Hand-over note after the visit to the towing tank

The buyer is an integrator who equips ship-model basins and is fitting out one tank's carriage. They need a towing rig for fast craft, supplied with a captive seaplane hull to tow and a stand for showing it between campaigns. Volume is one a year.

**The tests.** They measure hump and planing drag, and they study porpoising. The hull must rise and trim freely, with yaw and roll set beforehand.
- Hull lines are the customer's: 2.0 m long, 366 mm beam, hard chines, one 16 mm square step. All-up weight, with everything that trims with it, is up to 25 kg.
- Drag and side force, 200 N each, measured separately.
- At least 250 mm of free heave, resolved to 0.1 mm.
- Trim 8° either side of level. Some runs have fixed trim, against 150 N m.
- Yaw adjustable 2.5° each way, roll 8° each way.
- Steady wing lift of up to 140 N to be imitated.

**Safety.** If air, current or the stop chain goes, height and trim must hold. An accidental drop through the whole stroke must do no damage.

**The site.** Indoors, over fresh water, with spray. The carriage gives 24 V, 12 W and air at 6 bar. It has vertical rows of M8 holes at 40 mm pitch, 526 mm apart across the track, on faces 452 mm apart fore and aft. The bay is 700 mm wide. The hoist lifts 150 kg. On its stand the rig must stay under 2.4 m at any heave.

**Handling.** One person must raise the hull without power, pulling no more than 100 N. The crew also steady it by hand at bow and stern.

**Cost.** A middle-priced product: they will pay for good measurements, but not for tooling. Processes and suppliers are open.

## Design

**What has to move, and what must not**

Only heave and trim are free in a run, and the water drives both, so neither needs a motor. They need low friction, little added mass, and something that grips when the supply fails.

The worst static case is 200 N with the hull at its lowest, together with the 150 N m of a fixed trim. The worst sudden case is a drop with nothing balancing the moving parts. I allow 11 kg for what heaves above the 25 kg hull. Over 300 mm that is 36 × 9.81 × 0.3 = 106 J, and about 115 J once the stopping distance is added.

**A post between rollers**

A parallelogram linkage would be simple. But with 600 mm arms and 150 mm of heave each way, the pivot swings 19 mm fore and aft, and that motion would appear in the drag signal. Linear rails run straight, but their seals drag and they would sit in spray. I choose a straight post running between rollers.

The post is 40 × 80 × 3 aluminium tube, 1,380 mm long. Two tiers of six acetal rollers guide it, 900 mm apart. Each roller has two shielded 608 bearings, and eccentric bushes take out the play. At the lowest heave the pivot is 705 mm below the lower rollers, so 200 N gives 141 N m. A fixed trim adds 150 N m fore and aft, and side force on the keel adds 30 N m sideways, which makes 21 MPa and 19 MPa. The lower tier carries up to (200 × 1.605 + 150) / 0.9 = 523 N. Stiffness is the price of a slim post: at full side force and lowest heave it lets the pivot move about 5 mm sideways.

The tower is welded from S235 tube, 40 × 40 × 3 with 60 mm deep beams. An aluminium frame would be lighter, but a 150 kg hoist doesn't call for it, and steel is three times as stiff for the same section. Sawn tube and laser-cut plates suit one rig a year. Four strips with ten 9 mm holes at 40 mm pitch meet the carriage, and the legs of the stand bolt to the same strips.

**Lift, brake and landing**

Wing lift must stay constant while the hull heaves. A spring that holds 140 N within 5% over 250 mm would have to be stretched by 5 m. Weights on a wire do it exactly. Each slotted plate is 0.69 kg. Fourteen offset post and arm, and the hanger takes 37, so 23 × 0.69 × 9.81 = 156 N of lift is available. The drawback is inertia. The full stack suits steady runs; for porpoising the weights come off and the hull is built light, so that post and arm count towards its displacement.

The brake could press one pad on the post, but 630 N of grip at a friction of 0.35 would put 1,800 N on the rollers. Instead a bought caliper on the post pinches a fixed stainless blade from both sides. Its springs give 900 N a jaw: 2 × 900 × 0.35 = 630 N, against 353 N for hull, post and arm unbalanced. Air opens it. The blade is 410 mm long for a 50 mm lining and 325 mm of travel. Two inductive switches trip the brake a little over 20 mm before either end of the free stroke.

If the hull still falls, two M25 shock absorbers in the top guide plate catch the post's cap. They take 80 J each over 25 mm. Rubber buffers end the rise. Two smaller absorbers and two rubber blocks do the same for the counterweight.

**Measuring without short cuts**

Under the post's foot sits a flat arm, clamped by four screws in curved slots for yaw. A column leads down to two identical flexure cells, turned 90° to each other: one for side force, one for drag. They are milled from 7075, each with four legs 10 mm wide and 1.5 mm thick. At the gauges, 4 mm from mid-height, 200 N gives 50 × 4 / 3.75 = 53 MPa, about 750 microstrain. That is a good signal well below yield. Overload pins with 0.4 mm clearance all round should take over just before a cell yields; that margin is small and to be tested.

The hull trims on a 12 mm stainless shaft in two 6001 bearings. These sit in a 100 × 50 × 5 aluminium channel that runs inside the hull. For fixed trim, a 6 mm rod 270 mm ahead of the pivot is clamped in a slit swivel: 150 / 0.27 = 556 N, against a buckling load of about 1.4 kN with the bow 10° down, where the free length is greatest, 295 mm.

For a stop, a spring-applied rod lock grips a 10 mm pin 210 mm behind the pivot. It holds 400 × 0.21 = 84 N m at any trim, nearly three times the moment of the drag. The pin has 3 mm free on each side in its bronze block, and its cross dowel slides fore and aft, so neither force bypasses the cells.

Heave is read by a wire on a 50 mm pulley with a 5,000-line encoder: 157 / 5,000 = 0.03 mm. A potentiometer reads trim through a link. Two accelerometers and an inclinometer ride on the channel, and a hand-set height gauge is on a front upright.

**One hull, no mould**

A glass-fibre shell would need a routed plug first, and for one hull the plug might as well be the hull. Bottom and deck are routed from glued-up cedar with 10 mm walls, then sealed and painted. A rebate locates the deck. Laser-cut plywood floors carry the mounting pads and ballast rails. The channel ends in two trunnions held by split saddles, which set and clamp roll. Pins at bow and stern give the crew a hold.

**Lines, assembly and service**

The stop chain feeds the valve coils, so a stop acts like a loss of air. Three hoses reach the post in free loops; the lock's air crosses the post through a glued-in union. The leads from the arm hang in a slack loop long enough for the whole stroke.

The tower is welded and painted first, then hung from a hoist. Rollers, brake, post, pulleys and counterweight follow, then the force block, channel, hull, legs and boxes. Wires, hoses and cables go in last; the box lids come off for them. Most dowel holes in the force block are reamed in pairs, so those pieces stay together in service. Saddle caps lift off to release the hull.

**Against the brief**

The model that follows has neither the hand pump nor the guard asked for below; its release waits for both.

- Hull lines: met, 2,005 mm long, 366 mm beam, 16 mm step.
- All-up weight: met by estimate, about 17 kg for hull, ballast and channel; to be weighed. The rig is sized for 25 kg, with the reserve given under the full drop.
- Drag and side force, 200 N: met by the cells' range; accuracy to be tested. At steep fixed trims the leaning rod can take about 10 N of drag past the cells. The rod needs a gauge of its own to add that back; the model has none yet.
- Free heave: 300 mm between the stops, but 250 mm in a run isn't shown. The brake's switches leave 254 mm if they trip with the flag's edge on their axis, and 246 mm at their rim, so their trip points are to be tested and their holes moved outward. Resolution: met, 0.03 mm against 0.1 mm, but the wire turns its pulley by friction, so slip is to be tested. Friction in heave and trim has still to be worked out.
- Trim: met, ±10° against 8°. Fixed trim at 150 N m: rod met, clamp grip to be tested.
- Yaw: met, ±3° against 2.5°. Roll: met, ±10° against 8°; the saddles' grip is to be tested.
- Wing lift: not shown until post and arm are weighed. The rig carries 35 weights: 14 for post and arm, and 21 × 0.69 × 9.81 = 142 N for the lift, against 140 N. If post and arm need a fifteenth, a 36th must be supplied; the hanger has room. Twelve would not even balance post and arm.
- Holding on failure: height met by the caliper's rating, 630 N against 353 N, with wet linings to be tested; trim met against drag, 84 N m against about 30 N m; larger water loads on a freely trimming hull are to be tested. The 150 N m of a fixed trim is left to the clamped rod, which needs no air. The buyer must say what a stop at speed brings on a free hull; above 84 N m it needs a stronger lock.
- Full drop: to be tested. On the stand the keel stays 138 mm off the floor at 10° of trim, by the sum below. The absorbers have 160 J for 115 J. The channel's window section, however, sees about 190 MPa on average in an unbalanced 25 kg drop, before counting the bearing blocks that stiffen it. The peak has to be worked out with them before release, and the channel thickened there if it nears yield.
- Supply: met. Coils, sensors and amplifiers draw about 0.4 A, or 9.5 W of the 12 W, and the air units open at 4 to 4.5 bar of the 6 bar.
- Carriage holes: met, 526 mm by 452 mm at 40 mm pitch, though the height gauge covers three of the ten on the right front strip. Bay width: met, 610 mm over the hoses against 700 mm; the stand is about 900 mm wide, so it must come off before the rig enters the bay.
- Height: met, 2,350 mm at full heave against 2.4 m.
- Mass: estimated at 105 kg with all 35 weights, or 126 kg on the stand, against the hoist's 150 kg; to be weighed.
- Raising by hand: missed without air and current, because the shut brake adds 630 N. With the brake open it takes about 70 N on four falls with post and arm balanced; to be tested. With the air line uncoupled, a hand pump with a shuttle valve must open the caliper at 4.5 bar once the tackle has taken the load, and must vent when it is let go or the guard is opened. Its stroke, its place and the valve that vents it have to be worked out.
- Steadying by hand: met by pins of 165 mm and 148 mm, but the pins are not lifting points.
- Spray: the junction box and both amplifier boxes have the same screwed lid on a seal of cellular rubber, squeezed from 2 mm to 1 mm; without them spray would reach the boards. Tightness to be tested. Elsewhere mostly painted steel, aluminium and stainless; life to be tested. The sensors and valves still need a protection class.
- Cost: not costed; no piece needs a mould or die. Quotes must come in before release.

The full drop sets the height of the stand. If it were 220 mm lower, the keel would stop only about 2 mm off the floor with the bow 3° up, and would strike it at steep trims. As it is, the pivot stops 371 mm up, and at 10° of trim the keel reaches 233 mm below it. That leaves 371 − 233 = 138 mm, so a foot fits under the keel.

The feet are 40 × 40 × 3 tube: a 900 mm bar under each pair of legs, with two 250 mm spurs that point away from the tower. On flat bars under the legs alone, the rig with its full stack would tip at about 7° towards the stern. I estimate its centre of mass at 1,147 mm up and 387 mm ahead of the rear spurs' ends, so it tips at about 19°; the legs then see about 90 MPa. For a person leaning on the rig I allow 200 N at a height of 1.5 m. It is easiest to tip sideways without weights, and that takes 102 × 9.81 × 0.447 / 1.5 = 298 N.

One weak spot remains. The counterweight can crush a hand, so hands stay away while the brake is open. Guarding is missed: a mesh guard must enclose its travel, with a door switch in the stop chain, so that opening it shuts the brake. Three things have to be worked out: a door through which the weights slide, a new way for the hoses that cross just under the upper shelf, and an entry for the switch's lead into the junction box, whose rear glands are full.

design.py (build123d, millimetres) builds the pieces and their assembly, and ends with product, the parts list, where each made piece names the folder of its shop programs. Its other words: bodies: what moves as one, the first standing still; joins: how the copies of a body hold; joints: a tree, each at 0 in the pose drawn; after: joints that move first; holds_by: the pair that keeps a setting, or hand, or load; stops: copies that meet at the end of a range; loops: pins that close a linkage; couples: gears, screws, belts and cables; followers: pushed along until they touch; cables: drawn only; order: each copy with the way it comes from, and how far; show: about six seconds of the product at work; along: threaded on before the wire is fixed; carries: the load of its use; yearly: how many are made in a year; spec: the ratings, loads, sizes and flows of such a product; drives: what moves each axis; tools: tool points with their payload; tolerances: datums, sizes and fits that matter, by piece. Part 1 of 5:

FILE: design.py
"""Towing rig for fast craft, with a captive seaplane hull, on its display stand."""
import math
from bisect import bisect
from collections import defaultdict
from contextlib import contextmanager
from functools import cache

from build123d import *


X, Y, Z = Vector(1, 0, 0), Vector(0, 1, 0), Vector(0, 0, 1)
SIDES = (-1, 1)
LOW, HIGH = (Align.CENTER, Align.CENTER, Align.MIN), (Align.CENTER, Align.CENTER, Align.MAX)

# ---------------------------------------------------------------- standard sizes
G18 = 9.73  # pipe thread G1/8
PITCH = {3: 0.5, 4: 0.7, 5: 0.8, 6: 1, 8: 1.25, G18: 0.907, 10: 1.5, 12: 1.75, 22: 1.5}
CLEAR = {3: 3.4, 4: 4.5, 5: 5.5, 6: 6.6, 8: 9}
CAP_HEAD = {3: 5.5, 4: 7, 5: 8.5, 6: 10, 8: 13}
FLATS = {4: 7, 5: 8, 6: 10, 8: 13, 12: 18}
HEX_HEAD = {5: 3.5, 6: 4, 8: 5.3, 12: 7.5}
NUT_H = {4: 3.2, 5: 4.7, 6: 5.2, 8: 6.8}
LOCK_NUT_H = {5: 6.2, 6: 7, 8: 9.2}
WASHERS = {4: (4.3, 9, 0.8), 5: (5.3, 10, 1), 6: (6.4, 12, 1.6), 8: (8.4, 16, 1.6)}  # bore, outside, thickness
WIDE_WASHERS = {6: (6.4, 18, 1.6), 8: (8.4, 24, 2)}
RIVET_NUTS = {4: (6, 10), 5: (7, 12), 6: (9, 14)}  # hole and length, for a wall of 3
BEARINGS = {608: (8, 12.5, 22, 7), 6001: (12, 17.1, 28, 8)}  # bore, inner ring, outside, width
ROD_END_BALL, ROD_END_W, ROD_END_L, ROD_END_THREAD = 11.1, 8, 27, 11  # ISO 12240-4, M5
ELBOW_H, ELBOW_REACH, TEE_H, FITTING_H, HOSE_D = 14, 21, 26, 19, 6
GLAND_H, GLAND_PITCH = 22, 1.5  # M12 x 1.5
ABSORBERS = {25: (110, 8, 32, 8), 14: (90, 4, 19, 6)}  # hydraulic shock absorbers by their thread: length, plunger, and flats and height of the lock nut
ABSORBER_PITCH, ABSORBER_STROKE = 1.5, 25

# ---------------------------------------------------------------- axes
POST_Y = 120  # the heave and yaw axis
PIVOT_Z = 316  # where the pitch and roll axes meet
HEAVE_DOWN, HEAVE_UP = 140, 160  # free travel
HEAVE_END = HEAVE_DOWN + ABSORBER_STROKE
TRIM = 3
PITCH_RANGE, ROLL_RANGE, YAW_RANGE = 10, 10, 3  # each way from level and straight
SEAM_Z, SEAM_SLOPE = 25, 2  # the hull's seam over the pivot, and its rise toward the bow
BEAM = Pos(0, POST_Y, PIVOT_Z) * Rot(-TRIM, 0, 0)
SEAM = Pos(0, 0, SEAM_Z) * Rot(-SEAM_SLOPE, 0, 0)
HULL = BEAM * SEAM

# ---------------------------------------------------------------- tower and stand
TOWER_W, TOWER_L, TOWER_Z, TOWER_H = 500, 520, 760, 960
TUBE, RUNG_H, TUBE_WALL, TUBE_R, VENT_D = 40, 60, 3, 4, 5
TOWER_TOP = TOWER_Z + TOWER_H
CORNER_X, CORNER_Y = (TOWER_W - TUBE) / 2, (TOWER_L - TUBE) / 2
INNER_X, INNER_Y = TOWER_W / 2 - TUBE, TOWER_L / 2 - TUBE
TIERS = (TOWER_Z, TOWER_TOP - RUNG_H)  # undersides of the lower and the top frame
STRIP_W, STRIP_T, STRIP_Z, STRIP_L, STRIP_PITCH, STRIP_HOLES = 26, 6, 1020, 400, 40, 10
STRIP_X = TOWER_W / 2 + STRIP_W / 2
STRIP_ZS = [STRIP_Z + STRIP_PITCH * (k + 0.5) for k in range(STRIP_HOLES)]
LUG_X, LUG_W, LUG_TIP, LUG_H, PLATE_T = 142, 48, 18, 92, 8
RAIL, RAIL_X, RAIL_WALL = 30, 35, 2
WEB_W, WEB_T, WEB_Z, WEB_Y = 2 * RAIL_X - RAIL, 5, 950, 246  # the brake's track between the rail tubes, which carries its blade
BEARER_W, BEARER_X, BEARER_NOSE = 30, 40, 38
PULLEY_PLATE_Y = 28
PULLEY_XS, PULLEY_ZS = (-99, -31), (852, 1640)
PULLEY_WEB = [(-114, 0), (62, 0), (58, 18), (-5, 50), (-114, 50)]
PULLEY_BAR_L, PULLEY_BAR_H, TACKLE_X = 520, 40, 25
HANG_YS, HANG_Z = (235, 345), 1770  # counterweight pulleys
TRAY_L, TRAY_W, TRAY_T, TRAY_Z = 130, 60, 3, 813
VALVE_X, VALVE_Y, VALVE_Z = 135, 178, 1716
SIGN_L, SIGN_H, SIGN_T, SIDE_SIGN_Y = 200, 50, 1, 105
LEG, LEG_WALL, LEG_R, LEG_TOP, LEG_X, LEG_BOLTS = 30, 2, 3, 1163, 268, 3
LEG_SLEEVE_D = 12  # keeps a bolt from crushing the tube
LEG_Y = INNER_Y + STRIP_T + LEG / 2
FLOOR_Z, FOOT_BAR_L, FOOT_SPUR_L = -220, 900, 250  # a foot fits under the keel after a full drop, and the top stays under 2.4 m
LEG_FOOT = FLOOR_Z + TUBE
TIE, TIE_T, TIE_Z, TIE_DROP = 30, 3, 230, 17

# ---------------------------------------------------------------- heave guide
POST_W, POST_L, POST_WALL = 40, 80, 3
GUIDE_W, GUIDE_L, GUIDE_T, GUIDE_GAP, GUIDE_BOLT_Y = 130, 164, 10, 4, 74
ROLLER_D, ROLLER_W, ROLLER_Z = 40, 20, 26
BLOCK_W, BLOCK_T, BLOCK_H, BLOCK_SCREWS = 30, 12, 40, 20
SPACER_D, SPACER_L = 12, 6
CAM_D, CAM_L, CAM_FLATS, CAM_HEAD, CAM_OFFSET = 12, 5.5, 14, 4, 0.6  # eccentric bush
ROLLER_REACH = BLOCK_T / 2 + CAM_HEAD + SPACER_L  # from a block's middle to its roller
PRELOAD = 0.04  # of the rollers on the post, set by the eccentric bushes
SEAT_FIT = 0.09  # bearings pressed into acetal
BUFFER_D, BUFFER_H, BUFFER_STUD, BUFFER_X = 25, 20, 10, 35  # end the rise
# With fourteen weights on the pan, a model of 25 kg that falls the whole stroke lands at 1.77 m/s and brings 65 J with post and arm; with no weights it brings 105 J.
POST_ABSORBER, ABSORBER_X, ABSORBER_UP, WING_W = 25, 84, 65, 44  # two under the post's cap take 80 J each
YOKE_ABSORBER, YOKE_ABSORBER_X, ABSORBER_DOWN = 14, 22, 20  # two over the counterweight take 28 J each; it brings 18 J at most, and its wire stays taut
LANDING_D, LANDING_H, LANDING_STUD, LANDING_Y = 40, 40, 23, 42  # the counterweight lands on these buffers at the top of the heave
BUMPER_D, BUMPER_BORE, BUMPER_H = 30, 12, 20  # hollow rubber springs of the pitch stops and the counterweight
PULLEY_D, PULLEY_PITCH_D, PULLEY_W, WIRE_D, CORD_D = 54, 50, 10, 1, 2.5
PULLEY_FACE, GROOVE_Z = SPACER_L + BEARINGS[608][3], BEARINGS[608][3] / 2  # a pulley's face from its plate, and its groove from that face
WIRE_X, WIRE_Y = PULLEY_XS[0] - PULLEY_PITCH_D / 2, PULLEY_PLATE_Y - PULLEY_FACE + GROOVE_Z
CORD_R, STAND_X = (PULLEY_PITCH_D - WIRE_D + CORD_D) / 2, PULLEY_FACE - GROOVE_Z
PULLEY_RATIO = 360 / (math.pi * PULLEY_PITCH_D)  # degrees for a millimetre of heave
TACKLE_HOLE_Z, SHACKLE_PIN_Z, STROP_D, KNOT_DROP, KNOT_TURNS = 1632, 103, 3, 22, 4
CLEAT_X, CLEAT_Z, CLEAT_L, CLEAT_SCREWS = 68, 1634, 36, 15
UPPER_BLOCK, LOWER_BLOCK = Vector(TACKLE_X, PULLEY_PLATE_Y + PLATE_T / 2, TACKLE_HOLE_Z - (CLEAR[6] - 6) / 2 - SHACKLE_PIN_Z), Vector(10, -12, 1075)
SENSOR_SHAFT, SENSOR_PCD, ENCODER_BOSS, ENCODER_SHAFT_L = 6, 28, 20, 20  # servo flange of encoder and potentiometer
SPRING_D, SPRING_WIRE, SPRING_COILS, SPRING_FREE, SPRING_L = 7, 1, 135, 148, 200  # pulls 18 N
SPRING_Z = 1100
TURNBUCKLE_L, CLEVIS_H, CLEVIS_PIN = 64, 4.5, 2.5
# Slotted weights of 0.7 kg slide onto the pan from behind. Fourteen offset post and arm; fewer load the model, and more stand for wing lift:
# the hanger takes 37, which lift it by 160 N. A keeper rod through their closed holes bolts them to the pan.
WEIGHT_W, WEIGHT_L, WEIGHT_T, WEIGHT_NOSE, WEIGHT_SLOT, WEIGHTS = 50, 200, 10, 105, 10.5, 35  # the longer nose makes up for the slot
KEEPER_Y, KEEPER_HOLE, KEEPER_L, KEEPER_DROP = 75, 10, 405, 12
WEIGHT_Y, HANGER_L, BUMPER_SQUEEZE = HANG_YS[1] + CORD_R, 455, 3  # the squeeze is 400 N, more than the full stack weighs
GUIDE_ROD_D, GUIDE_ROD_X, GUIDE_ROD_Y, GUIDE_ROD_THREAD, EAR_R = 10, 33, -30, 12, 12  # rods that keep pan and yoke from swinging
SHELF_W, SHELF_T, SHELF_ZS, SHELF_TAIL, SHELF_HOLES = 90, 6, (920, TOWER_TOP), 16, (28, 16)  # the hanger's ends dip into the holes
RIB_X, RIB_H, RIB_T = 24.5, 60, 3  # under the lower shelf
RAIL_BACK = CORNER_Y + RAIL / 2
PAN_Z, YOKE_TOP = SHELF_ZS[0] + SHELF_T + LANDING_H + HEAVE_UP, SHELF_ZS[1] - ABSORBER_DOWN - HEAVE_END
TERMINAL_L, TERMINAL_THREAD, WIRE_STUD_L, WIRE_STUD_THREAD = 50, 14, 30, 16  # swaged on the counterweight's wire
KEEPER_R = 30  # of the pins that keep the wire in its grooves

# ---------------------------------------------------------------- post
FOOT_T = 10
POST_Z = TOWER_Z - BUFFER_H - HEAVE_UP
POST_TOP = TOWER_TOP + GUIDE_T + ABSORBER_UP + HEAVE_END
FOOT_W, FOOT_AFT, FOOT_NOSE, EYE_Y = 90, 86, 190, -165
GUSSET_L, GUSSET_H, GUSSET_T = 95, 45, 6
YAW_X, YAW_Y, YAW_SLOT, SPIGOT_D = 32, 55, 7.2, 10
ZERO_HOLE, YAW_STEP = (22, -100), 0.5  # a 4 mm pin through foot and arm finds straight ahead; a scale at the foot's nose reads the rest
CAP_L, CAP_T, CAP_SPIGOT, CAP_BOLT = 2 * ABSORBER_X + POST_ABSORBER + 5, 10, 22, 12
UNION_D, UNION_Z, UNION_THREAD = 15, 636, 9
NOTCH_Y, NOTCH_W, NOTCH_H = POST_Y - POST_L / 2 - ELBOW_H, 24, 50  # lets the lock's hose rise into the right bearer
SPARE_SCREW = (6, 1318)  # x and z, on the post's front
# The brake is a caliper on the post: its springs pinch a bare blade from both sides, and air opens it.
BRAKE_Z, BRAKE_BOLTS, BRAKE_PLATE_T, BRAKE_PLATE_DROP, POST_SLEEVE_D = 1354, 104, 6, 63, 10
CALIPER_W, CALIPER_L, CALIPER_H, CALIPER_GAP, CALIPER_SCREWS = 76, 57, 70, 20, (28, 25)
BLADE_X, BLADE_T, BLADE_W, BLADE_Z, BLADE_L, BLADE_SCREWS = -14, 8, 50, 1145, 410, (25, 145, 265, 385)
LINING_Y, LINING_W, LINING_H, LINING_T, LINING_SQUEEZE, BRAKE_LIFT = 42, 22, 50, 3, 0.2, 1.5
BRAKE_Y = POST_Y + POST_L / 2 + BRAKE_PLATE_T
HOOK_W, HOOK_H, HOOK_T, HOOK_L, HOOK_X, HOOK_Z = 50, 50, 6, 60, -7, 1444  # steel angle for the counterweight's wire, and flag for the limit switches
LIMIT_X, LIMIT_GAP, LIMIT_LEAD, CLAMP_H, CLAMP_THREAD = 42, 2, 20, 12, 9  # the switches trip the brake before the free travel ends
LIMIT_Y = BRAKE_Y + HOOK_W + LIMIT_GAP
CORD_Y = HANG_YS[0] - CORD_R
LIMIT_ZS = (HOOK_Z - HOOK_T / 2 - HEAVE_DOWN + LIMIT_LEAD, HOOK_Z - HOOK_T / 2 + HEAVE_UP - LIMIT_LEAD)
WIRE_BLOCK_T, WIRE_BLOCK_L, WIRE_BLOCK_H, WIRE_BLOCK_Y, WIRE_BLOCK_Z, WIRE_BLOCK_SCREWS, WIRE_ARM_SCREWS, WIRE_ARM_T = 22, 36, 40, 100, 1318, 20, 24, 3

# ---------------------------------------------------------------- arm, cells and fork; y from the post's axis
ARM_T, ARM_TAIL_W, ARM_TAIL = 12, 44, 285
ARM_TOP = POST_Z - FOOT_T
ARM_MID = ARM_TOP - ARM_T / 2
SIDE_RAIL_H, SIDE_RAIL_T, SIDE_RAIL_L, SIDE_RAIL_Y, SIDE_RAIL_SCREWS, STANDOFF_D, STANDOFF_L = 40, 3, 285, -58, 264, 10, 10
COLUMN_D, COLUMN_H, COLUMN_FLANGE, COLUMN_PCD = 36, 96, 46, 26
CELL_PLATE_W, CELL_PLATE_L, CELL_PLATE_T = 92, 180, 8
CELL, CELL_H, CELL_HOLES, CELL_WINDOW, CELL_LEG_W, CELL_LEG_T, CELL_R = 70, 40, 50, 20, 10, 1.5, 5.5
FLANGE_L, FLANGE_T, FLANGE_EAR = 108, 5, 45
CELLS_TOP = ARM_TOP - ARM_T - COLUMN_H - CELL_PLATE_T
FORK_TOP = CELLS_TOP - 2 * CELL_H - 2 * FLANGE_T - PIVOT_Z
FORK_T, FORK_W, CHEEK_T, CHEEK_L, CHEEK_DROP = 8, 62, 14, 28, 16
# Two guards and two covers hang from the cell plate and close the force block. The fork's plate is its floor, and touches none of them.
GUARD_Y, GUARD_T, GUARD_GAP, COVER_T = 62, 12, 1, 2
GUARD_W, GUARD_H, COVER_H = CELL_PLATE_W - 2 * COVER_T, 2 * (CELL_H + FLANGE_T) - GUARD_GAP, 2 * (CELL_H + FLANGE_T) + FORK_T
GUARD_SCREW_XS, COVER_SCREW_DROPS, CELL_GLAND_Y = (-32, 0, 32), (24, 76), 45
# Overload stop: a pin in each guard stands in the fork's plate, with 0.4 free all round. It is clear under the rated loads, and bears before a cell yields.
# The pin's hole is drilled and reamed through a bush in the fork's hole once the block is closed, so that it stands in the middle.
OVERLOAD_D, OVERLOAD_L, OVERLOAD_IN, OVERLOAD_HOLE, OVERLOAD_SEAT = 8, 20, 12, 7.98, 8.8
SEAL_T, SEAL_BEAD_W, SEAL_BEAD_T = 3, 26, 5.5  # silicone over gauges, wires and the lead's end
SHAFT_D, SHAFT_L, CLIP_GROOVE, CLIP_T = 12, 98, 11.5, 1  # DIN 471
BEARING_FLOAT = 1  # the right pitch bearing locates the beam; the left one floats by this much
SWIVEL_W, SWIVEL_FORE, SWIVEL_AFT, SWIVEL_UP, SWIVEL_DOWN, TONGUE_W, TRIM_ROD_D, TRIM_ROD_L = 22, 10, 17, 22, 44, 10, 6, 246
# The swivel is slit from behind, through its bore, up to a thin hinge. Two M5 screws at 3 N m press it on the rod with 12 kN: wet, it holds 2.4 kN.
SLIT_W, SLIT_HINGE, PINCH_Y, PINCH_DROPS = 1, 2.5, 10, (16, 34)  # the screws are in its foot, which the rod never leaves
SLIT_L, TRIM_BORE = SWIVEL_FORE + SWIVEL_AFT - SLIT_HINGE, TRIM_ROD_D + 0.05
SLEEVE_D, SLEEVE_L = 14, 22
DOWEL_HOLE, DOWEL_SLIP, DOWEL_IN = 3.98, 4.02, 6  # tight and easy on a 4 mm dowel; dowels clock every face from the arm to the fork
CRANK_R, CRANK_T, CRANK_X, POT_X, POT_D, POT_L, POT_PLATE_T = 70, 6, 25, 40, 64, 30, 4
POT_SCREW_YS = (40, 53)  # from the potentiometer's axis
# The lock's pin follows the beam up and down. A spring clamps it at any trim while the carriage starts or stops, and air frees it.
LOCK_Y, LOCK_TUBE_D, LOCK_PIN_D, LOCK_PIN_TIP, LOCK_PIN_THREAD, LOCK_BUSH_D, LOCK_BUSH_L, PIN_CAP_T = 210, 30, 10, 7, 14, 16, 16, 5
LOCK_NOSE, LOCK_NOSE_L, LOCK_BODY, LOCK_H, LOCK_LIFT = 22, 20, 34, 40, 1

# ---------------------------------------------------------------- beam; from the pivot, along the beam
BEAM_W, BEAM_H, BEAM_T, BEAM_TOP, BEAM_ENDS = 100, 50, 5, 24, (-520, 505)
BEAM_IN = BEAM_W / 2 - BEAM_T
CLIP_X = BEAM_IN + BEARING_FLOAT / 2
LIGHT_D, LIGHT_PITCH, TRIM_Y = 26, 40, -270
LIGHT_YS = [TRIM_Y + k * LIGHT_PITCH for k in (*range(-4, 5), *range(14, 18))]
SPARE_X, SPARE_YS = 33, [TRIM_Y + (k + 0.5) * LIGHT_PITCH for k in (-3, -2, 1)]  # tapped for more instruments
TRIM_ANGLE, TRIM_ANGLE_T, TRIM_ANGLE_L, TRIM_BOLT_HOLE = 35, 5, 56, 5.1  # two under the web make a clevis for the trim rod's 560 N
TRIM_ANGLE_X = ROD_END_W / 2 + WASHERS[5][2]
WINDOW_W, WINDOW_L = 66, 54
HOUSING_L, HOUSING_T, HOUSING_SCREWS = 70, 12, 50
# The lock's pin floats sideways in its well, so that side force and yaw go through the load cells alone.
SLOT_BLOCK_W, SLOT_BLOCK_L, SLOT_BLOCK_H, SLOT_BLOCK_SCREWS, WELL_W, WELL_L = 26, 62, 22, 48, 16, 34  # takes the lock's pin
SLOT_Y, SLOT_Z, SLOT_W, SLOT_L, CROSS_DOWEL_L = 213.5, BEAM_TOP + SLOT_BLOCK_H / 2, 5.2, 23, 30  # in which the pin's cross dowel slides


def over_beam(height, trim, y=LOCK_Y):
    """The z at which a level of the beam lies, at y behind the pivot."""
    return PIVOT_Z + height / math.cos(math.radians(trim)) - y * math.tan(math.radians(trim))


CROSS_DOWEL = Vector(0, POST_Y + LOCK_Y, over_beam(SLOT_Z, TRIM))
# Rubber ends the pitch both ways: the slot block meets the ring under the tube, the pin's cap meets the ring on the lock.
LOCK_TUBE_L = round(ARM_TOP - ARM_T - BUMPER_H - over_beam(BEAM_TOP + SLOT_BLOCK_H, -PITCH_RANGE, LOCK_Y + BUMPER_D / 2), 1)
LOCK_PIN_L = round(ARM_TOP + LOCK_H + BUMPER_H + LOCK_PIN_TIP - over_beam(SLOT_Z, PITCH_RANGE), 1)
END_BLOCK_T, END_BLOCK_ZS, TRUNNION_D, TRUNNION_SEAT = 25, (-15, 8), 20, 16
CROSS_PIN_HOLE, SPRING_PIN_D, SPRING_PIN_L = 4.98, 5, 40  # tight on a 5 mm dowel; ISO 8752 pins of the trunnions
LINK_Y, LINK_Z, LINK_ANGLE_W, LINK_ANGLE_H, LINK_ANGLE_L, ANGLE_T = 152, 64, 25, 50, 28, 4
LINK_X = CRANK_X + CRANK_T + WASHERS[5][2] + ROD_END_W / 2
LINK_ANGLE_X, LINK_SCREW_IN, LINK_SCREWS = LINK_X + ROD_END_W / 2 + WASHERS[5][2] + ANGLE_T, 16, 16
PILLAR_D, PILLAR_H, PILLAR_X, PILLAR_Y = 16, 34, 29, -160
PULL_W, PULL_H, PULL_L, PULL_GAP, PULL_PIN_Z = 35, 60, 36, 8.7, 46
METER_W, METER_L, METER_H, METER_YS, METER_SCREWS, METER_SCREW_Y, RISER_L = 55, 45, 40, (-492, 477), 40, 10, 20
TILT_Y, TILT_Z, TILT_PLATE_L, TILT_PLATE_H, TILT_PLATE_T, TILT_SCREWS = -330, 48, 84, 112, 3, 60
TRIM_FOOT = (BEAM * Pos(0, TRIM_Y, 0)).position
LINK_FOOT = (BEAM * Pos(LINK_X, LINK_Y, LINK_Z)).position
SWIVEL_Y, POT_Y = TRIM_FOOT.Y - POST_Y, LINK_FOOT.Y + CRANK_R - POST_Y

# ---------------------------------------------------------------- hull lines
# The hull's own frame has the seam between deck and bottom in z = 0; the bow points to -y.
# Rows: y, half beam, deck crown, fullness of the deck, half beam at the chine, chine, keel.
HULL_LINES = [
    (-1140, 4, 3, 2.2, 3.5, -2, -5), (-1100, 36, 20, 2.4, 35, -11, -39), (-1040, 66, 32, 2.7, 64, -27, -77), (-940, 98, 43, 3.0, 95, -53, -113),
    (-835, 122, 51, 3.3, 118, -66, -138), (-640, 152, 61, 3.9, 147, -74, -169), (-450, 172, 66, 4.0, 162, -78, -180), (-250, 182, 68, 4.0, 166, -82, -180),
    (-50, 183, 68, 4.0, 162, -87, -174), (150, 173, 66, 4.0, 149, -92, -165), (350, 148, 59, 3.8, 124, -93, -150), (550, 109, 46, 3.3, 89, -90, -132),
    (750, 60, 27, 2.8, 46, -82, -108), (865, 30, 15, 2.5, 21, -76, -92),
]
NOSE_Y, TAIL_Y = HULL_LINES[0][0], HULL_LINES[-1][0]
# Bottom and deck are routed from glued-up cedar, sealed with epoxy and painted. Chines, step and transom stay sharp.
STEP_Y, STEP_H = 60, 16  # square planing step
HULL_WALL, ROUTER_R = 10, 10  # the cutter leaves its radius at the step's root
BOTTOM_ROOM, DECK_ROOM = (-1070, -950, 630, 790), (-1060, -995, 610, 690)  # where the hollow begins, is deepest from and to, and ends
BILGE_ROUND, KEEL_ROUND, STEP_BLEND, SKIRT = 20, 0.4, 140, 26  # the hollow's corners; it runs on past the seam by SKIRT
SEAM_LAND, SEAM_LIP, SEAM_GLUE = 5.5, 5, 0.2  # the deck's lip drops into a rebate all round the bottom
# Deck opening: half width and y, from the bow aft.
OPENING = [(0, -846), (46, -823), (94, -748), (133, -615), (155, -450), (164, -250), (163, -50), (147, 180), (104, 400), (52, 528), (0, 560)]

# ---------------------------------------------------------------- fittings in the hull; along the beam
SADDLE_W, SADDLE_T, SADDLE_H, SADDLE_SCREWS, SADDLE_GAP, SADDLE_CAP_H, END_PLAY = 56, 20, 46, 36, 1, 16, 0.3
SADDLE_YS = (BEAM_ENDS[0] - END_PLAY - SADDLE_T / 2, BEAM_ENDS[1] + END_PLAY + SADDLE_T / 2)
MOUNT_W, MOUNT_L, MOUNT_T, MOUNT_X, MOUNT_Y, MOUNT_HOLE = 110, 80, 6, 36, 24, 11
SOLE_T, SOLE_TOP, SOLE_W, SOLE_PAST, TEE_NUT_HOLE = 12, -SADDLE_H - MOUNT_T, 120, 18, 10
FLOOR_YS, FLOOR_T, FLOOR_FOOT, GLUE = (-579, -300, 40, 400, 564), 9, 160, 0.2
TENON_W, TENON_L, TENON_FIT, MORTISE_R = 16, 5, 0.2, 4  # of the floors, in the keel and through pads and rails
BALLAST_W, BALLAST_L, BALLAST_T, BALLAST_X, BALLAST_BOLTS, BALLAST_HIGH = 40, 160, 20, 82, 100, 2  # the bolts take a third layer
BALLAST_Y, BALLAST_Z = 205, -30  # slid along its rails until hull and beam balance about the pivot
BALLAST_SLOT, BALLAST_KEYHOLE = 8.5, 21  # for the square neck and the head of a DIN 603 M8 bolt
BOW_PIN_D, BOW_PIN_H, BOW_PIN_FOOT, BOW_PIN_Y, BOW_PIN_HOLE, BOW_PIN_CENTRE, PIN_THREAD = 20, 165, 40, -978, 7, 4, 15
STERN_PIN_D, STERN_PIN_H, STERN_W, STERN_T, STERN_R, STERN_LEG, STERN_REACH, STERN_PIN_AT, STERN_ZS = 14, 148, 30, 6, 9, 50, 121, 103, (-18, -42)
STERN_SCREW_L, STERN_PILOT = 40, 2.6
SPRAY_YS, SPRAY_LOW, SPRAY_R, SPRAY_W, SPRAY_T = (-1045, -480), (-660, -66), 1500, 10, 2

# ---------------------------------------------------------------- height gauge and boxes
GAUGE_X, GAUGE_Z, GAUGE_PLATE_W, GAUGE_PLATE_H, GAUGE_PLATE_T = 206, 1240, 138, 100, 6
GAUGE_ROD, GAUGE_ROD_WALL, GAUGE_ROD_L, GAUGE_TRAVEL, GAUGE_PLAY = 30, 4, 795, 160, 0.5
GAUGE_Y, GAUGE_TOP = -TOWER_L / 2 - GAUGE_PLATE_T, GAUGE_Z + GAUGE_PLATE_H / 2
JAW_W, JAW_LIP, JAW_LIP_T, JAW_SCREWS, JAW_SCREW_X, JAW_CLAMP_Z = 21, 6, 6, 70, 26, 18
SCALE_W, SCALE_T, SCALE_L, SCALE_STEP = 16, 0.8, 740, 2
GAUGE_CAP, GAUGE_CAP_T, GAUGE_CAP_SPIGOT = 34, 5, 20
COLLAR, COLLAR_WALL, COLLAR_H, COLLAR_Z = 40, 4, 30, 510
POINT_D, POINT_L, POINT_THREAD, POINT_LUG, POINT_LUG_T, POINT_X, POINT_Z = 8, 55, 14, 12, 8, 45, -22
BOX_L, BOX_W, BOX_H, BOX_WALL, BOX_R, BOX_LEDGE, BOX_LEDGE_H, LID_T, LID_SCREW_IN, LID_SEAL_T = 112, 60, 30, 3, 12, 12, 8, 2, 4, 1
BOX_SCREW_X, BOX_SCREW_Y, BOX_PORT_Z, BOX_PORT_XS, BOX_FEED_X, BOX_FEED_D = 46.5, 14, 20, (-33, -11, 11, 33), -26, 8
BOX_PLATE_W, BOX_PLATE_L, BOX_PLATE_T, BOX_PLATE_SCREWS, AMPLIFIER_Z = 44, 140, 3, 128, 1578
AMPLIFIER_PORT_Y, BOX_PLATE_SCREW_Y = -7, 9  # side by side, so that a key reaches the screw
BOARD_L, BOARD_W, BOARD_T, BOARD_R = 104, 52, 1.6, 11
END_TERMINAL_X, REAR_TERMINAL_Y, BRIDGE_TERMINAL_X = 36, 13, -10
GROMMET_HOLE, FEED_ZS = 12, (860, 1625)  # cable ways through the front uprights
LEAD_PITCH, LANE, LANE_YS, COLUMN_STRAP_Z = 3.2, 5.6, (130, -60), 520  # where the leads are tied
REGULATOR_Z, STRAP_ZS = 1436, (1447, 1471)
HOSE_TIE_Y = 211  # on the right upper bearer, where the brake's hose begins its free loop


# ================================================================ features that many pieces share
def facing(point, way, x_way=None):
    """A place at point whose z looks along way."""
    return Location(Plane(point, x_dir=x_way, z_dir=way))


def grid(x, y, z=0):
    return [(a * x, b * y, z) for a in SIDES for b in SIDES]


def ring(pcd, count, z=0, start=0):
    return [(pcd / 2 * math.cos(a), pcd / 2 * math.sin(a), z) for a in (math.radians(start + 360 * k / count) for k in range(count))]


def drill(points, way, d, depth=None, blind=False):
    """Holes from the face that looks along way: right through, through one wall of that depth, or blind with the drill's point."""
    with Locations(*[facing(p, way) for p in points]):
        if depth is None:
            Hole(d / 2)
        else:
            Cylinder(d / 2, depth, align=HIGH, mode=Mode.SUBTRACT)
    if blind:
        with Locations(*[facing(Vector(p) - way * depth, -way) for p in points]):
            Cone(d / 2, 0, 0.3 * d, align=LOW, mode=Mode.SUBTRACT)


def tap(points, way, m, depth):
    """Blind threads, with their core holes running on."""
    drill(points, way, m, depth)
    drill(points, way, round(m - PITCH[m], 1), depth + 3 * PITCH[m], blind=True)


def countersink(points, way, m):
    with Locations(*[facing(p, way) for p in points]):
        CounterSinkHole(CLEAR[m] / 2, 1.12 * m, counter_sink_angle=90)


def engrave(ticks, z):
    """Ticks, each from one point to another, on the face at z."""
    strokes = [(Vector(start), Vector(end)) for start, end in ticks]
    extrude([Face.make_rect((b - a).length, 0.35, Plane((a + b) / 2 + Z * z, b - a, Z)) for a, b in strokes], amount=-0.3, mode=Mode.SUBTRACT)


def tube(w, h, wall, r, length):
    with BuildPart() as part:
        with BuildSketch():
            RectangleRounded(w, h, r) if r else Rectangle(w, h)
            RectangleRounded(w - 2 * wall, h - 2 * wall, r - wall, mode=Mode.SUBTRACT) if r > wall else Rectangle(w - 2 * wall, h - 2 * wall, mode=Mode.SUBTRACT)
        extrude(amount=length)
    return part.part


def angle(w, h, wall, length):
    """An angle along z, with its corner on the axis and its legs along +x and +y."""
    with BuildPart() as part:
        with BuildSketch():
            Polygon((0, 0), (w, 0), (w, wall), (wall, wall), (wall, h), (0, h), align=None)
        extrude(amount=length)
    return part.part


def plate(w, h, t, r=0):
    with BuildPart() as part:
        with BuildSketch():
            RectangleRounded(w, h, r) if r else Rectangle(w, h)
        extrude(amount=t)
    return part.part


def shaped(corners, t, r=0):
    with BuildPart() as part:
        with BuildSketch() as outline:
            Polygon(*corners, align=None)
            if r:
                fillet(outline.vertices(), r)
        extrude(amount=t, dir=Z)
    return part.part


def mirrored(half):
    """A whole outline from its right half."""
    return half + [(-x, y) for x, y in half[::-1] if x]


def turned(profile):
    """A round piece from its half section, as radius and z."""
    with BuildPart() as part:
        with BuildSketch(Plane.XZ):
            Polygon(*profile, align=None)
        revolve(axis=Axis.Z)
    return part.part


def sleeve(d, bore, length, edge=0.3):
    return [(bore / 2, 0), (d / 2 - edge, 0), (d / 2, edge), (d / 2, length - edge), (d / 2 - edge, length), (bore / 2, length)]


def hexagon(flats, z, height):
    """A hexagon with its corners chamfered at both ends."""
    corner, edge = flats / math.sqrt(3) + 0.01, flats / 16
    with BuildPart() as part:
        add(turned([(0, z), (flats / 2 - 0.01, z), (corner, z + edge), (corner, z + height - edge), (flats / 2 - 0.01, z + height), (0, z + height)]))
        with BuildSketch(Plane.XY.offset(z)):
            RegularPolygon(flats / 2, 6, major_radius=False)
        extrude(amount=height, mode=Mode.INTERSECT)
    return part.part


# ================================================================ tower and stand
LEG_SLEEVE_PROFILE = sleeve(LEG_SLEEVE_D, 8.5, LEG)


def make_rear_upright():
    return tube(TUBE, TUBE, TUBE_WALL, TUBE_R, TOWER_H)


def make_front_upright():
    middle = AMPLIFIER_Z - TOWER_Z
    with BuildPart() as upright:
        add(make_rear_upright())
        drill([(-BOX_PLATE_SCREW_Y, -TUBE / 2, middle + s * BOX_PLATE_SCREWS / 2) for s in SIDES], -Y, RIVET_NUTS[4][0], TUBE_WALL)
        drill([(0, -TUBE / 2, middle + BOX_FEED_X)], -Y, BOX_FEED_D + 0.5, TUBE_WALL)
        drill([(0, TUBE / 2, z - TOWER_Z) for z in FEED_ZS], Y, GROMMET_HOLE, TUBE_WALL)
    return upright.part


def rung(length, width=TUBE):
    """A tube of a frame, along z and standing on its -y side, with a vent."""
    with BuildPart() as part:
        add(tube(width, RUNG_H, TUBE_WALL, TUBE_R, length))
        drill([(0, -RUNG_H / 2, length / 2)], -Y, VENT_D, TUBE_WALL)
    return part.part


def make_cross_beam():
    return rung(2 * INNER_X)


def make_side_beam():
    return rung(2 * INNER_Y)


def bearer(length):
    with BuildPart() as part:
        add(rung(length, BEARER_W))
        drill([(0, RUNG_H / 2, INNER_Y - POST_Y + s * GUIDE_BOLT_Y) for s in SIDES], Y, CLEAR[6])
    return part.part


def lower_bearer(side):
    with BuildPart() as part:
        add(bearer(INNER_Y - PULLEY_PLATE_Y + BEARER_NOSE))
        drill([(side * (BUFFER_X - BEARER_X), -RUNG_H / 2, INNER_Y - POST_Y)], -Y, RIVET_NUTS[6][0], TUBE_WALL)
    return part.part


def make_lower_bearer():
    return lower_bearer(-1)


def make_notched_bearer():
    with BuildPart() as part:
        add(lower_bearer(1))
        with Locations((0, (NOTCH_H - RUNG_H) / 2, INNER_Y - NOTCH_Y)):
            Box(BEARER_W, NOTCH_H, NOTCH_W, mode=Mode.SUBTRACT)
    return part.part


def make_upper_bearer():
    return bearer(INNER_Y - PULLEY_PLATE_Y)


def make_rail_tube():
    with BuildPart() as rail:
        add(tube(RAIL, RAIL, RAIL_WALL, LEG_R, TOWER_H - 2 * RUNG_H))
        drill([(0, RAIL / 2, WEB_Z - TOWER_Z)], Y, VENT_D, RAIL_WALL)
    return rail.part


def make_switch_rail_tube():
    with BuildPart() as rail:
        add(make_rail_tube())
        drill([(LIMIT_X - RAIL_X, RAIL / 2, z - TOWER_Z - RUNG_H) for z in LIMIT_ZS], Y, CLEAR[8])
    return rail.part


def make_brake_track():
    with BuildPart() as track:
        Box(WEB_W, WEB_T, TIERS[1] - WEB_Z, align=LOW)
        drill([(BLADE_X, WEB_T / 2, BLADE_Z + z - WEB_Z) for z in BLADE_SCREWS], Y, CLEAR[4] + 0.5)  # wide, so that the closed caliper lines the blade up
    return track.part


def make_brake_blade():
    with BuildPart() as blade:
        Box(BLADE_T, BLADE_W, BLADE_L, align=LOW)
        tap([(0, BLADE_W / 2, z) for z in BLADE_SCREWS], Y, 4, 9)
    return blade.part


def make_height_strip():
    with BuildPart() as strip:
        with BuildSketch() as outline:
            Rectangle(STRIP_W, STRIP_L, align=(Align.CENTER, Align.MIN))
            fillet(outline.vertices().group_by(Axis.X)[-1], 6)
        extrude(amount=STRIP_T)
        drill([(0, z - STRIP_Z, STRIP_T) for z in STRIP_ZS], Z, CLEAR[8])
    return strip.part


def make_lug():
    with BuildPart() as lug:
        with BuildSketch() as outline:
            Polygon((0, 0), (0, -LUG_H), (LUG_TIP, -LUG_H), (LUG_W, 0), align=None)
            fillet(outline.vertices().group_by(Axis.Y)[0], 3)
        extrude(amount=PLATE_T, dir=Z)
    return lug.part


def make_pulley_web():
    with BuildPart() as web:
        with BuildSketch() as outline:
            Polygon(*PULLEY_WEB, align=None)
            fillet(outline.vertices().filter_by(lambda v: v.Y > 0), 12)
        extrude(amount=PLATE_T, dir=Z)
        drill([(x, PULLEY_ZS[0] - TOWER_Z - RUNG_H, PLATE_T) for x in PULLEY_XS], Z, 8)
    return web.part


def make_pulley_bar():
    y = PULLEY_ZS[1] - TIERS[1]
    with BuildPart() as bar:
        with BuildSketch() as outline:
            Rectangle(PULLEY_BAR_L, PULLEY_BAR_H, align=(Align.CENTER, Align.MAX))
            fillet(outline.vertices().group_by(Axis.Y)[0], 12)
        extrude(amount=PLATE_T)
        drill([(PULLEY_XS[1], y, PLATE_T)], Z, 8)
        drill([(PULLEY_XS[0], y, PLATE_T)], Z, ENCODER_BOSS + 0.3)
        drill([(TACKLE_X, TACKLE_HOLE_Z - TIERS[1], PLATE_T)], Z, CLEAR[6])
        drill([(CLEAT_X, CLEAT_Z + s * CLEAT_SCREWS / 2 - TIERS[1], PLATE_T) for s in SIDES], Z, 3)
        countersink([(PULLEY_XS[0] + a, y + b, PLATE_T) for a, b, _ in ring(SENSOR_PCD, 3)], Z, 3)
    return bar.part


def make_pulley_stand():
    """It stands on the upper shelf, and is its rib."""
    high, (fore, aft) = HANG_Z - SHELF_ZS[1] - SHELF_T, HANG_YS
    top = high + KEEPER_R + 9
    with BuildPart() as stand:
        with BuildSketch() as outline:
            Polygon((fore - 9, 0), (aft + 14, 0), (aft + 14, top), (fore - 9, top), align=None)
            fillet(outline.vertices().filter_by(lambda v: v.Y > 0), 8)
        extrude(amount=PLATE_T, dir=Z)
        drill([(y, high, PLATE_T) for y in HANG_YS], Z, 8)
        drill([(y, high + KEEPER_R, PLATE_T) for y in HANG_YS], Z, 5)
    return stand.part


def shelf(half, rod_hole, hanger_hole):
    """About the counterweight's axis, from the right half of its outline."""
    with BuildPart() as part:
        with BuildSketch() as outline:
            Polygon(*mirrored(half), align=None)
            fillet(outline.vertices().group_by(Axis.Y)[-1], 10)
        extrude(amount=SHELF_T, dir=Z)
        drill([(s * GUIDE_ROD_X, GUIDE_ROD_Y, SHELF_T) for s in SIDES], Z, rod_hole)
        drill([(0, 0, SHELF_T)], Z, hanger_hole)
    return part.part


def make_lower_shelf():
    """Its front edge lies on the rail tubes."""
    half = [(RAIL_X, RAIL_BACK - WEIGHT_Y), (SHELF_W / 2, GUIDE_ROD_Y), (RIB_X + RIB_T, LANDING_Y + LANDING_D / 2)]
    with BuildPart() as part:
        add(shelf(half, CLEAR[6], SHELF_HOLES[0]))
        drill([(0, s * LANDING_Y, SHELF_T) for s in SIDES], Z, CLEAR[8])
    return part.part


def make_shelf_rib():
    reach = WEIGHT_Y + LANDING_Y - RAIL_BACK
    return shaped([(0, 0), (0, -RIB_H), (reach, -RIB_H / 6), (reach, 0)], RIB_T)


def make_upper_shelf():
    """It lies on the rear cross beam."""
    half = [(SHELF_W / 4, INNER_Y + TUBE_R - WEIGHT_Y), (SHELF_W / 2, GUIDE_ROD_Y - EAR_R), (SHELF_W / 2, SHELF_TAIL)]
    with BuildPart() as part:
        add(shelf(half, GUIDE_ROD_D + 0.5, SHELF_HOLES[1]))
        drill([(s * YOKE_ABSORBER_X, 0, SHELF_T) for s in SIDES], Z, YOKE_ABSORBER)
    return part.part


def make_guide_rod():
    with BuildPart() as rod:
        Cylinder(GUIDE_ROD_D / 2, SHELF_ZS[1] - SHELF_ZS[0] + 10, align=LOW)
        tap([(0, 0, 0)], -Z, 6, GUIDE_ROD_THREAD)
    return rod.part


def make_box_tray():
    with BuildPart() as tray:
        add(plate(TRAY_L, TRAY_W, TRAY_T, 3))
        drill([(s * BOX_SCREW_X, 0, TRAY_T) for s in SIDES], Z, CLEAR[4])
    return tray.part


def make_valve_tray():
    with BuildPart() as tray:
        add(plate(TRAY_L, TRAY_W, TRAY_T, 3))
        drill([(s * VALVE_HOLES[0], VALVE_Y - VALVE_HOLES[1] - INNER_Y + TRAY_W / 2, TRAY_T) for s in SIDES], Z, 3)
    return tray.part


def make_name_plate():
    return plate(SIGN_L, SIGN_H, SIGN_T, 6)


def make_leg():
    with BuildPart() as leg:
        add(tube(LEG, LEG, LEG_WALL, LEG_R, LEG_TOP - LEG_FOOT))
        drill([(STRIP_X - LEG_X, LEG / 2, z - LEG_FOOT) for z in STRIP_ZS[:LEG_BOLTS]], Y, LEG_SLEEVE_D + 0.1)
        drill([(LEG / 2, 0, TIE_Z - TIE_DROP - LEG_FOOT)], X, LEG_SLEEVE_D + 0.1)
    return leg.part


def make_leg_sleeve():
    return turned(LEG_SLEEVE_PROFILE)


def make_foot_bar():
    return tube(TUBE, TUBE, TUBE_WALL, TUBE_R, FOOT_BAR_L)


def make_foot_spur():
    return tube(TUBE, TUBE, TUBE_WALL, TUBE_R, FOOT_SPUR_L)


def make_tie():
    with BuildPart() as tie:
        add(angle(TIE, TIE, TIE_T, 2 * LEG_Y + LEG))
        drill([(TIE_DROP, 0, LEG / 2 + k * 2 * LEG_Y) for k in (0, 1)], -Y, CLEAR[8], TIE_T)
    return tie.part


# ================================================================ heave guide
# The four roller blocks round the post: their place, the way of the axle, and the sides on which it carries a roller.
STATIONS = [(Vector(s * ((POST_W + ROLLER_D) / 2 - PRELOAD), 0), Y * -s, SIDES) for s in SIDES] + \
           [(Vector(-s * (ROLLER_REACH + ROLLER_W / 2), s * ((POST_L + ROLLER_D) / 2 - PRELOAD)), X * s, (1,)) for s in SIDES]
BLOCK_SPOTS = [spot + way.cross(Z) * (s * BLOCK_SCREWS / 2) for spot, way, _ in STATIONS for s in SIDES]
SEAT_R, SEAT_L = (BEARINGS[608][2] - SEAT_FIT) / 2, BEARINGS[608][3]
ROLLER_PROFILE = [(SEAT_R + 0.4, 0), (ROLLER_D / 2 - 1.5, 0), (ROLLER_D / 2, 1.5), (ROLLER_D / 2, ROLLER_W - 1.5), (ROLLER_D / 2 - 1.5, ROLLER_W),
                  (SEAT_R + 0.4, ROLLER_W), (SEAT_R, ROLLER_W - 0.4), (SEAT_R, ROLLER_W - SEAT_L), (9.5, ROLLER_W - SEAT_L), (9.5, SEAT_L), (SEAT_R, SEAT_L), (SEAT_R, 0.4)]
SPACER_PROFILE = sleeve(SPACER_D, 8.2, SPACER_L)
CAM_PROFILE = [(0, -CAM_L), (CAM_D / 2 - 0.4, -CAM_L), (CAM_D / 2 - 0.02, 0.38 - CAM_L), (CAM_D / 2 - 0.02, 0), (8.5, 0), (8.5, CAM_HEAD), (0, CAM_HEAD)]
GROOVE_R, GROOVE_W = (PULLEY_PITCH_D - WIRE_D) / 2, CORD_D + 0.4
GROOVE_ZS = (GROOVE_Z - GROOVE_W / 2, GROOVE_Z + GROOVE_W / 2)
RIM = [(PULLEY_D / 2 - 0.5, 0), (PULLEY_D / 2, 0.5), (PULLEY_D / 2, GROOVE_ZS[0]), *((GROOVE_R, z) for z in GROOVE_ZS), (PULLEY_D / 2, GROOVE_ZS[1])]
PULLEY_PROFILE = [(SEAT_R + 0.4, 0), *RIM, (PULLEY_D / 2, PULLEY_W - 0.5), (PULLEY_D / 2 - 0.5, PULLEY_W), (9.5, PULLEY_W), (9.5, SEAT_L), (SEAT_R, SEAT_L), (SEAT_R, 0.4)]
HUB_D, DRUM_W, DRUM_L = 18, 6.5, PULLEY_FACE - 1
DRUM_PROFILE = [(SENSOR_SHAFT / 2, 0), *RIM, (PULLEY_D / 2, DRUM_W - 0.5), (PULLEY_D / 2 - 0.5, DRUM_W), (HUB_D / 2, DRUM_W), (HUB_D / 2, DRUM_L - 0.5), (HUB_D / 2 - 0.5, DRUM_L), (SENSOR_SHAFT / 2, DRUM_L)]


def make_guide_plate():
    with BuildPart() as guide:
        with BuildSketch():
            RectangleRounded(GUIDE_W, GUIDE_L, 5)
            RectangleRounded(POST_W + 2 * GUIDE_GAP, POST_L + 2 * GUIDE_GAP, 5, mode=Mode.SUBTRACT)
        extrude(amount=GUIDE_T)
        drill(grid(BEARER_X, GUIDE_BOLT_Y, GUIDE_T), Z, CLEAR[6])
        countersink(BLOCK_SPOTS, -Z, 5)
    return guide.part

def make_top_guide_plate():
    """With a tapped wing for each shock absorber."""
    with BuildPart() as guide:
        add(make_guide_plate())
        with BuildSketch():
            SlotCenterToCenter(2 * ABSORBER_X, WING_W)
            Rectangle(GUIDE_W - 2, WING_W, mode=Mode.SUBTRACT)
        extrude(amount=GUIDE_T)
        drill([(s * ABSORBER_X, 0, GUIDE_T) for s in SIDES], Z, POST_ABSORBER)
    return guide.part


def make_roller_block():
    with BuildPart() as block:
        with BuildSketch() as outline:
            Rectangle(BLOCK_W, BLOCK_H, align=(Align.CENTER, Align.MIN))
            chamfer(outline.vertices().group_by(Axis.Y)[-1], 4)
        extrude(amount=BLOCK_T)
        drill([(0, ROLLER_Z - CAM_OFFSET, BLOCK_T)], Z, CAM_D)
        tap([(s * BLOCK_SCREWS / 2, 0, BLOCK_T / 2) for s in SIDES], -Y, 5, 12)
    return block.part


def make_eccentric_bush():
    with BuildPart() as bush:
        add(turned(CAM_PROFILE))
        with BuildSketch():
            Circle(CAM_FLATS)
            RegularPolygon(CAM_FLATS / 2, 6, major_radius=False, mode=Mode.SUBTRACT)
        extrude(amount=CAM_HEAD, mode=Mode.SUBTRACT)
        drill([(CAM_OFFSET, 0, CAM_HEAD)], Z, 8.1)
    return bush.part


def make_roller():
    return turned(ROLLER_PROFILE)


def make_bearing_spacer():
    return turned(SPACER_PROFILE)


def make_pulley():
    return turned(PULLEY_PROFILE)


def make_encoder_pulley():
    with BuildPart() as pulley:
        add(turned(DRUM_PROFILE))
        drill([(HUB_D / 2, 0, (DRUM_W + DRUM_L) / 2)], X, 3, HUB_D / 2)
    return pulley.part


def make_wire_spring():
    return turned([(SPRING_D / 2 - SPRING_WIRE, 0), (SPRING_D / 2, 0), (SPRING_D / 2, SPRING_L), (SPRING_D / 2 - SPRING_WIRE, SPRING_L)])


def make_counterweight():
    with BuildPart() as weight:
        with BuildSketch():
            with Locations((0, WEIGHT_L / 2 - WEIGHT_NOSE)):
                RectangleRounded(WEIGHT_W, WEIGHT_L, 5)
            with Locations((0, -WEIGHT_NOSE)):
                SlotCenterToCenter(2 * WEIGHT_NOSE, WEIGHT_SLOT, rotation=90, mode=Mode.SUBTRACT)
        extrude(amount=WEIGHT_T)
        drill([(0, KEEPER_Y, WEIGHT_T)], Z, KEEPER_HOLE)
    return weight.part


def slider(half):
    """A plate on the hanger that runs on both guide rods, from the right half of its outline."""
    with BuildPart() as part:
        add(shaped(mirrored(half), WEIGHT_T, 5))
        drill([(0, 0, WEIGHT_T)], Z, CLEAR[8])
        drill([(s * GUIDE_ROD_X, GUIDE_ROD_Y, WEIGHT_T) for s in SIDES], Z, GUIDE_ROD_D + 1)
    return part.part


def make_weight_pan():
    side, ear, fore, aft = WEIGHT_W / 2, GUIDE_ROD_X + EAR_R, GUIDE_ROD_Y - EAR_R, GUIDE_ROD_Y + EAR_R
    with BuildPart() as pan:
        add(slider([(side, -WEIGHT_NOSE), (side, fore), (ear, fore), (ear, aft), (side, aft), (side, WEIGHT_L - WEIGHT_NOSE)]))
        drill([(0, KEEPER_Y, WEIGHT_T)], Z, CLEAR[8])
    return pan.part


def make_weight_yoke():
    """It guides the hanger's top, and meets both shock absorbers in line with the wire."""
    ear = GUIDE_ROD_X + EAR_R
    return slider([(ear, GUIDE_ROD_Y - EAR_R), (ear, GUIDE_ROD_Y + EAR_R), (YOKE_ABSORBER_X + YOKE_ABSORBER / 2, EAR_R)])


# ================================================================ post
POST_SLEEVE_PROFILE = sleeve(POST_SLEEVE_D, CLEAR[6], POST_L - POST_WALL)
UNION_PROFILE = sleeve(UNION_D, 8.8, POST_L, 0.5)
CALIPER_SPOTS = [(x, 0, z) for x, z, _ in grid(*CALIPER_SCREWS)]
YAW_INDEX = ((0, 1 - FOOT_NOSE), (0, 11 - FOOT_NOSE))


def make_post():
    with BuildPart() as post:
        add(tube(POST_W, POST_L, POST_WALL, 0, POST_TOP - POST_Z))
        drill([(0, -POST_L / 2, UNION_Z - POST_Z)], -Y, UNION_D + 0.1)
        for way, d in ((-Y, POST_SLEEVE_D + 0.1), (Y, CLEAR[6])):
            drill([way * POST_L / 2 + Z * (BRAKE_Z + s * BRAKE_BOLTS / 2 - POST_Z) for s in SIDES], way, d, POST_WALL)
        drill([(-POST_W / 2, WIRE_BLOCK_Y - POST_Y, WIRE_BLOCK_Z + (WIRE_BLOCK_H + s * WIRE_BLOCK_SCREWS) / 2 - POST_Z) for s in SIDES], -X, RIVET_NUTS[5][0], POST_WALL)
        drill([(0, -POST_L / 2, POST_TOP - CAP_BOLT - POST_Z)], -Y, CLEAR[6])
        drill([(SPARE_SCREW[0], -POST_L / 2, SPARE_SCREW[1] - POST_Z)], -Y, 4, POST_WALL)
    return post.part


def make_post_sleeve():
    return turned(POST_SLEEVE_PROFILE)


def make_post_foot():
    radius = math.hypot(YAW_X, YAW_Y)
    swing = YAW_RANGE - math.degrees((YAW_SLOT - 6.1) / 2 / radius)
    with BuildPart() as foot:
        with BuildSketch() as outline:
            Polygon(*mirrored([(16, -FOOT_NOSE), (FOOT_W / 2, -FOOT_AFT - 20), (FOOT_W / 2, FOOT_AFT)]), align=None)
            fillet(outline.vertices(), 6)
            for x, y, _ in grid(YAW_X, YAW_Y):  # curved slots for the yaw screws
                middle = math.degrees(math.atan2(y, x))
                SlotArc(Edge.make_circle(radius, start_angle=middle - swing, end_angle=middle + swing), YAW_SLOT, mode=Mode.SUBTRACT)
        extrude(amount=FOOT_T, dir=Z)
        drill([(0, 0, FOOT_T)], Z, SPIGOT_D)
        drill([(0, EYE_Y, FOOT_T)], Z, 6)
        drill([(*ZERO_HOLE, FOOT_T)], Z, DOWEL_SLIP)
        engrave([YAW_INDEX], FOOT_T)
    return foot.part


def make_gusset():
    return shaped([(0, 0), (GUSSET_L, 0), (GUSSET_L, 5), (6, GUSSET_H), (0, GUSSET_H)], GUSSET_T)


def make_post_cap():
    with BuildPart() as cap:
        add(plate(CAP_L, POST_L, CAP_T, 8))
        with BuildSketch(Plane.XY.offset(CAP_T)):
            RectangleRounded(POST_W - 2 * POST_WALL - 0.5, POST_L - 2 * POST_WALL - 0.5, 3)
        extrude(amount=CAP_SPIGOT)
        drill([(0, -POST_L / 2, CAP_T + CAP_BOLT)], -Y, CLEAR[6])
    return cap.part


def make_air_union():
    with BuildPart() as union:
        add(turned(UNION_PROFILE))
        drill([(0, 0, POST_L)], Z, G18, UNION_THREAD)
        drill([(0, 0, 0)], -Z, G18, UNION_THREAD)
    return union.part


def make_brake_plate():
    """About the caliper's middle, seen from behind; it runs on up behind the cord angle."""
    high = HOOK_Z - BRAKE_Z + BRAKE_PLATE_DROP
    with BuildPart() as part:
        with Locations((0, high / 2 - BRAKE_PLATE_DROP)):
            add(plate(CALIPER_W, high, BRAKE_PLATE_T, 4))
        drill([(BLADE_X, s * BRAKE_BOLTS / 2, BRAKE_PLATE_T) for s in SIDES], Z, CLEAR[6])
        countersink(grid(*CALIPER_SCREWS), -Z, 6)
    return part.part


def make_cord_angle():
    with BuildPart() as part:
        add(angle(HOOK_W, HOOK_H, HOOK_T, HOOK_L))
        drill([(0, HOOK_Z - BRAKE_Z - BRAKE_BOLTS / 2, HOOK_L + HOOK_X)], -X, CLEAR[6], HOOK_T)
        drill([(CORD_Y - BRAKE_Y, 0, HOOK_L + HOOK_X)], -Y, CLEAR[5], HOOK_T)
    return part.part


def make_wire_block():
    with BuildPart() as block:
        add(plate(WIRE_BLOCK_L, WIRE_BLOCK_H, WIRE_BLOCK_T, 1))
        drill([(0, s * WIRE_BLOCK_SCREWS / 2, WIRE_BLOCK_T) for s in SIDES], Z, CLEAR[5])
        tap([(s * WIRE_ARM_SCREWS / 2, -WIRE_BLOCK_H / 2, WIRE_BLOCK_T / 2) for s in SIDES], -Y, 4, 10)
    return block.part


def make_wire_arm():
    tip = Vector(WIRE_X + (POST_W + WIRE_BLOCK_T) / 2, WIRE_Y - WIRE_BLOCK_Y)
    half, long = WIRE_BLOCK_T / 2 - 1, WIRE_BLOCK_L / 2
    with BuildPart() as arm:
        add(shaped([(half, long), (-half, long), (tip.X - 12, tip.Y), (tip.X, tip.Y - 12), (half, -long)], WIRE_ARM_T, 4))
        drill([(0, s * WIRE_ARM_SCREWS / 2, WIRE_ARM_T) for s in SIDES], Z, CLEAR[4])
        drill([tip + Z * WIRE_ARM_T], Z, CLEAR[4])
    return arm.part


# ================================================================ arm, cells, fork and lock
COLUMN_PROFILE = [(0, -6), (SPIGOT_D / 2 - 0.52, -6), (SPIGOT_D / 2 - 0.02, -5.5), (SPIGOT_D / 2 - 0.02, 0), (COLUMN_FLANGE / 2, 0), (COLUMN_FLANGE / 2, 4), (COLUMN_D / 2, 9),
                  (COLUMN_D / 2, COLUMN_H), (SPIGOT_D / 2 - 0.02, COLUMN_H), (SPIGOT_D / 2 - 0.02, COLUMN_H + ARM_T + 8.5), (SPIGOT_D / 2 - 0.52, COLUMN_H + ARM_T + 9), (0, COLUMN_H + ARM_T + 9)]
GAUGE_SPOTS = [(x, z) for x, z, _ in grid((CELL - CELL_LEG_W) / 2, CELL_WINDOW / 2 - CELL_R - 0.5)]  # on the legs of a load cell
GAUGE_SEATS = [facing((x, CELL / 2, z), Y, X) for x, z in GAUGE_SPOTS]
TERMINAL_SEAT = facing((0, CELL / 2, (CELL_H + CELL_WINDOW) / 4), Y, X)
GUARD_SPOTS = [(x, s * GUARD_Y, CELL_PLATE_T) for s in SIDES for x in GUARD_SCREW_XS]
COVER_SPOTS = [(s * GUARD_Y, -drop, COVER_T) for s in SIDES for drop in COVER_SCREW_DROPS]
STANDOFF_PROFILE, RISER_PROFILE = sleeve(STANDOFF_D, CLEAR[4], STANDOFF_L), sleeve(STANDOFF_D, CLEAR[4], RISER_L)
SHAFT_END = [(SHAFT_D / 2 - 0.005, CLIP_X), (CLIP_GROOVE / 2, CLIP_X), (CLIP_GROOVE / 2, CLIP_X + CLIP_T + 0.1), (SHAFT_D / 2 - 0.005, CLIP_X + CLIP_T + 0.1),
             (SHAFT_D / 2 - 0.005, SHAFT_L / 2 - 0.5), (SHAFT_D / 2 - 0.505, SHAFT_L / 2), (0, SHAFT_L / 2)]
SHAFT_PROFILE = [(r, -z) for r, z in SHAFT_END[::-1]] + SHAFT_END
PITCH_SPACER_PROFILE = sleeve(16, SHAFT_D + 0.2, BEAM_IN - BEARINGS[6001][3] - FORK_W / 2)
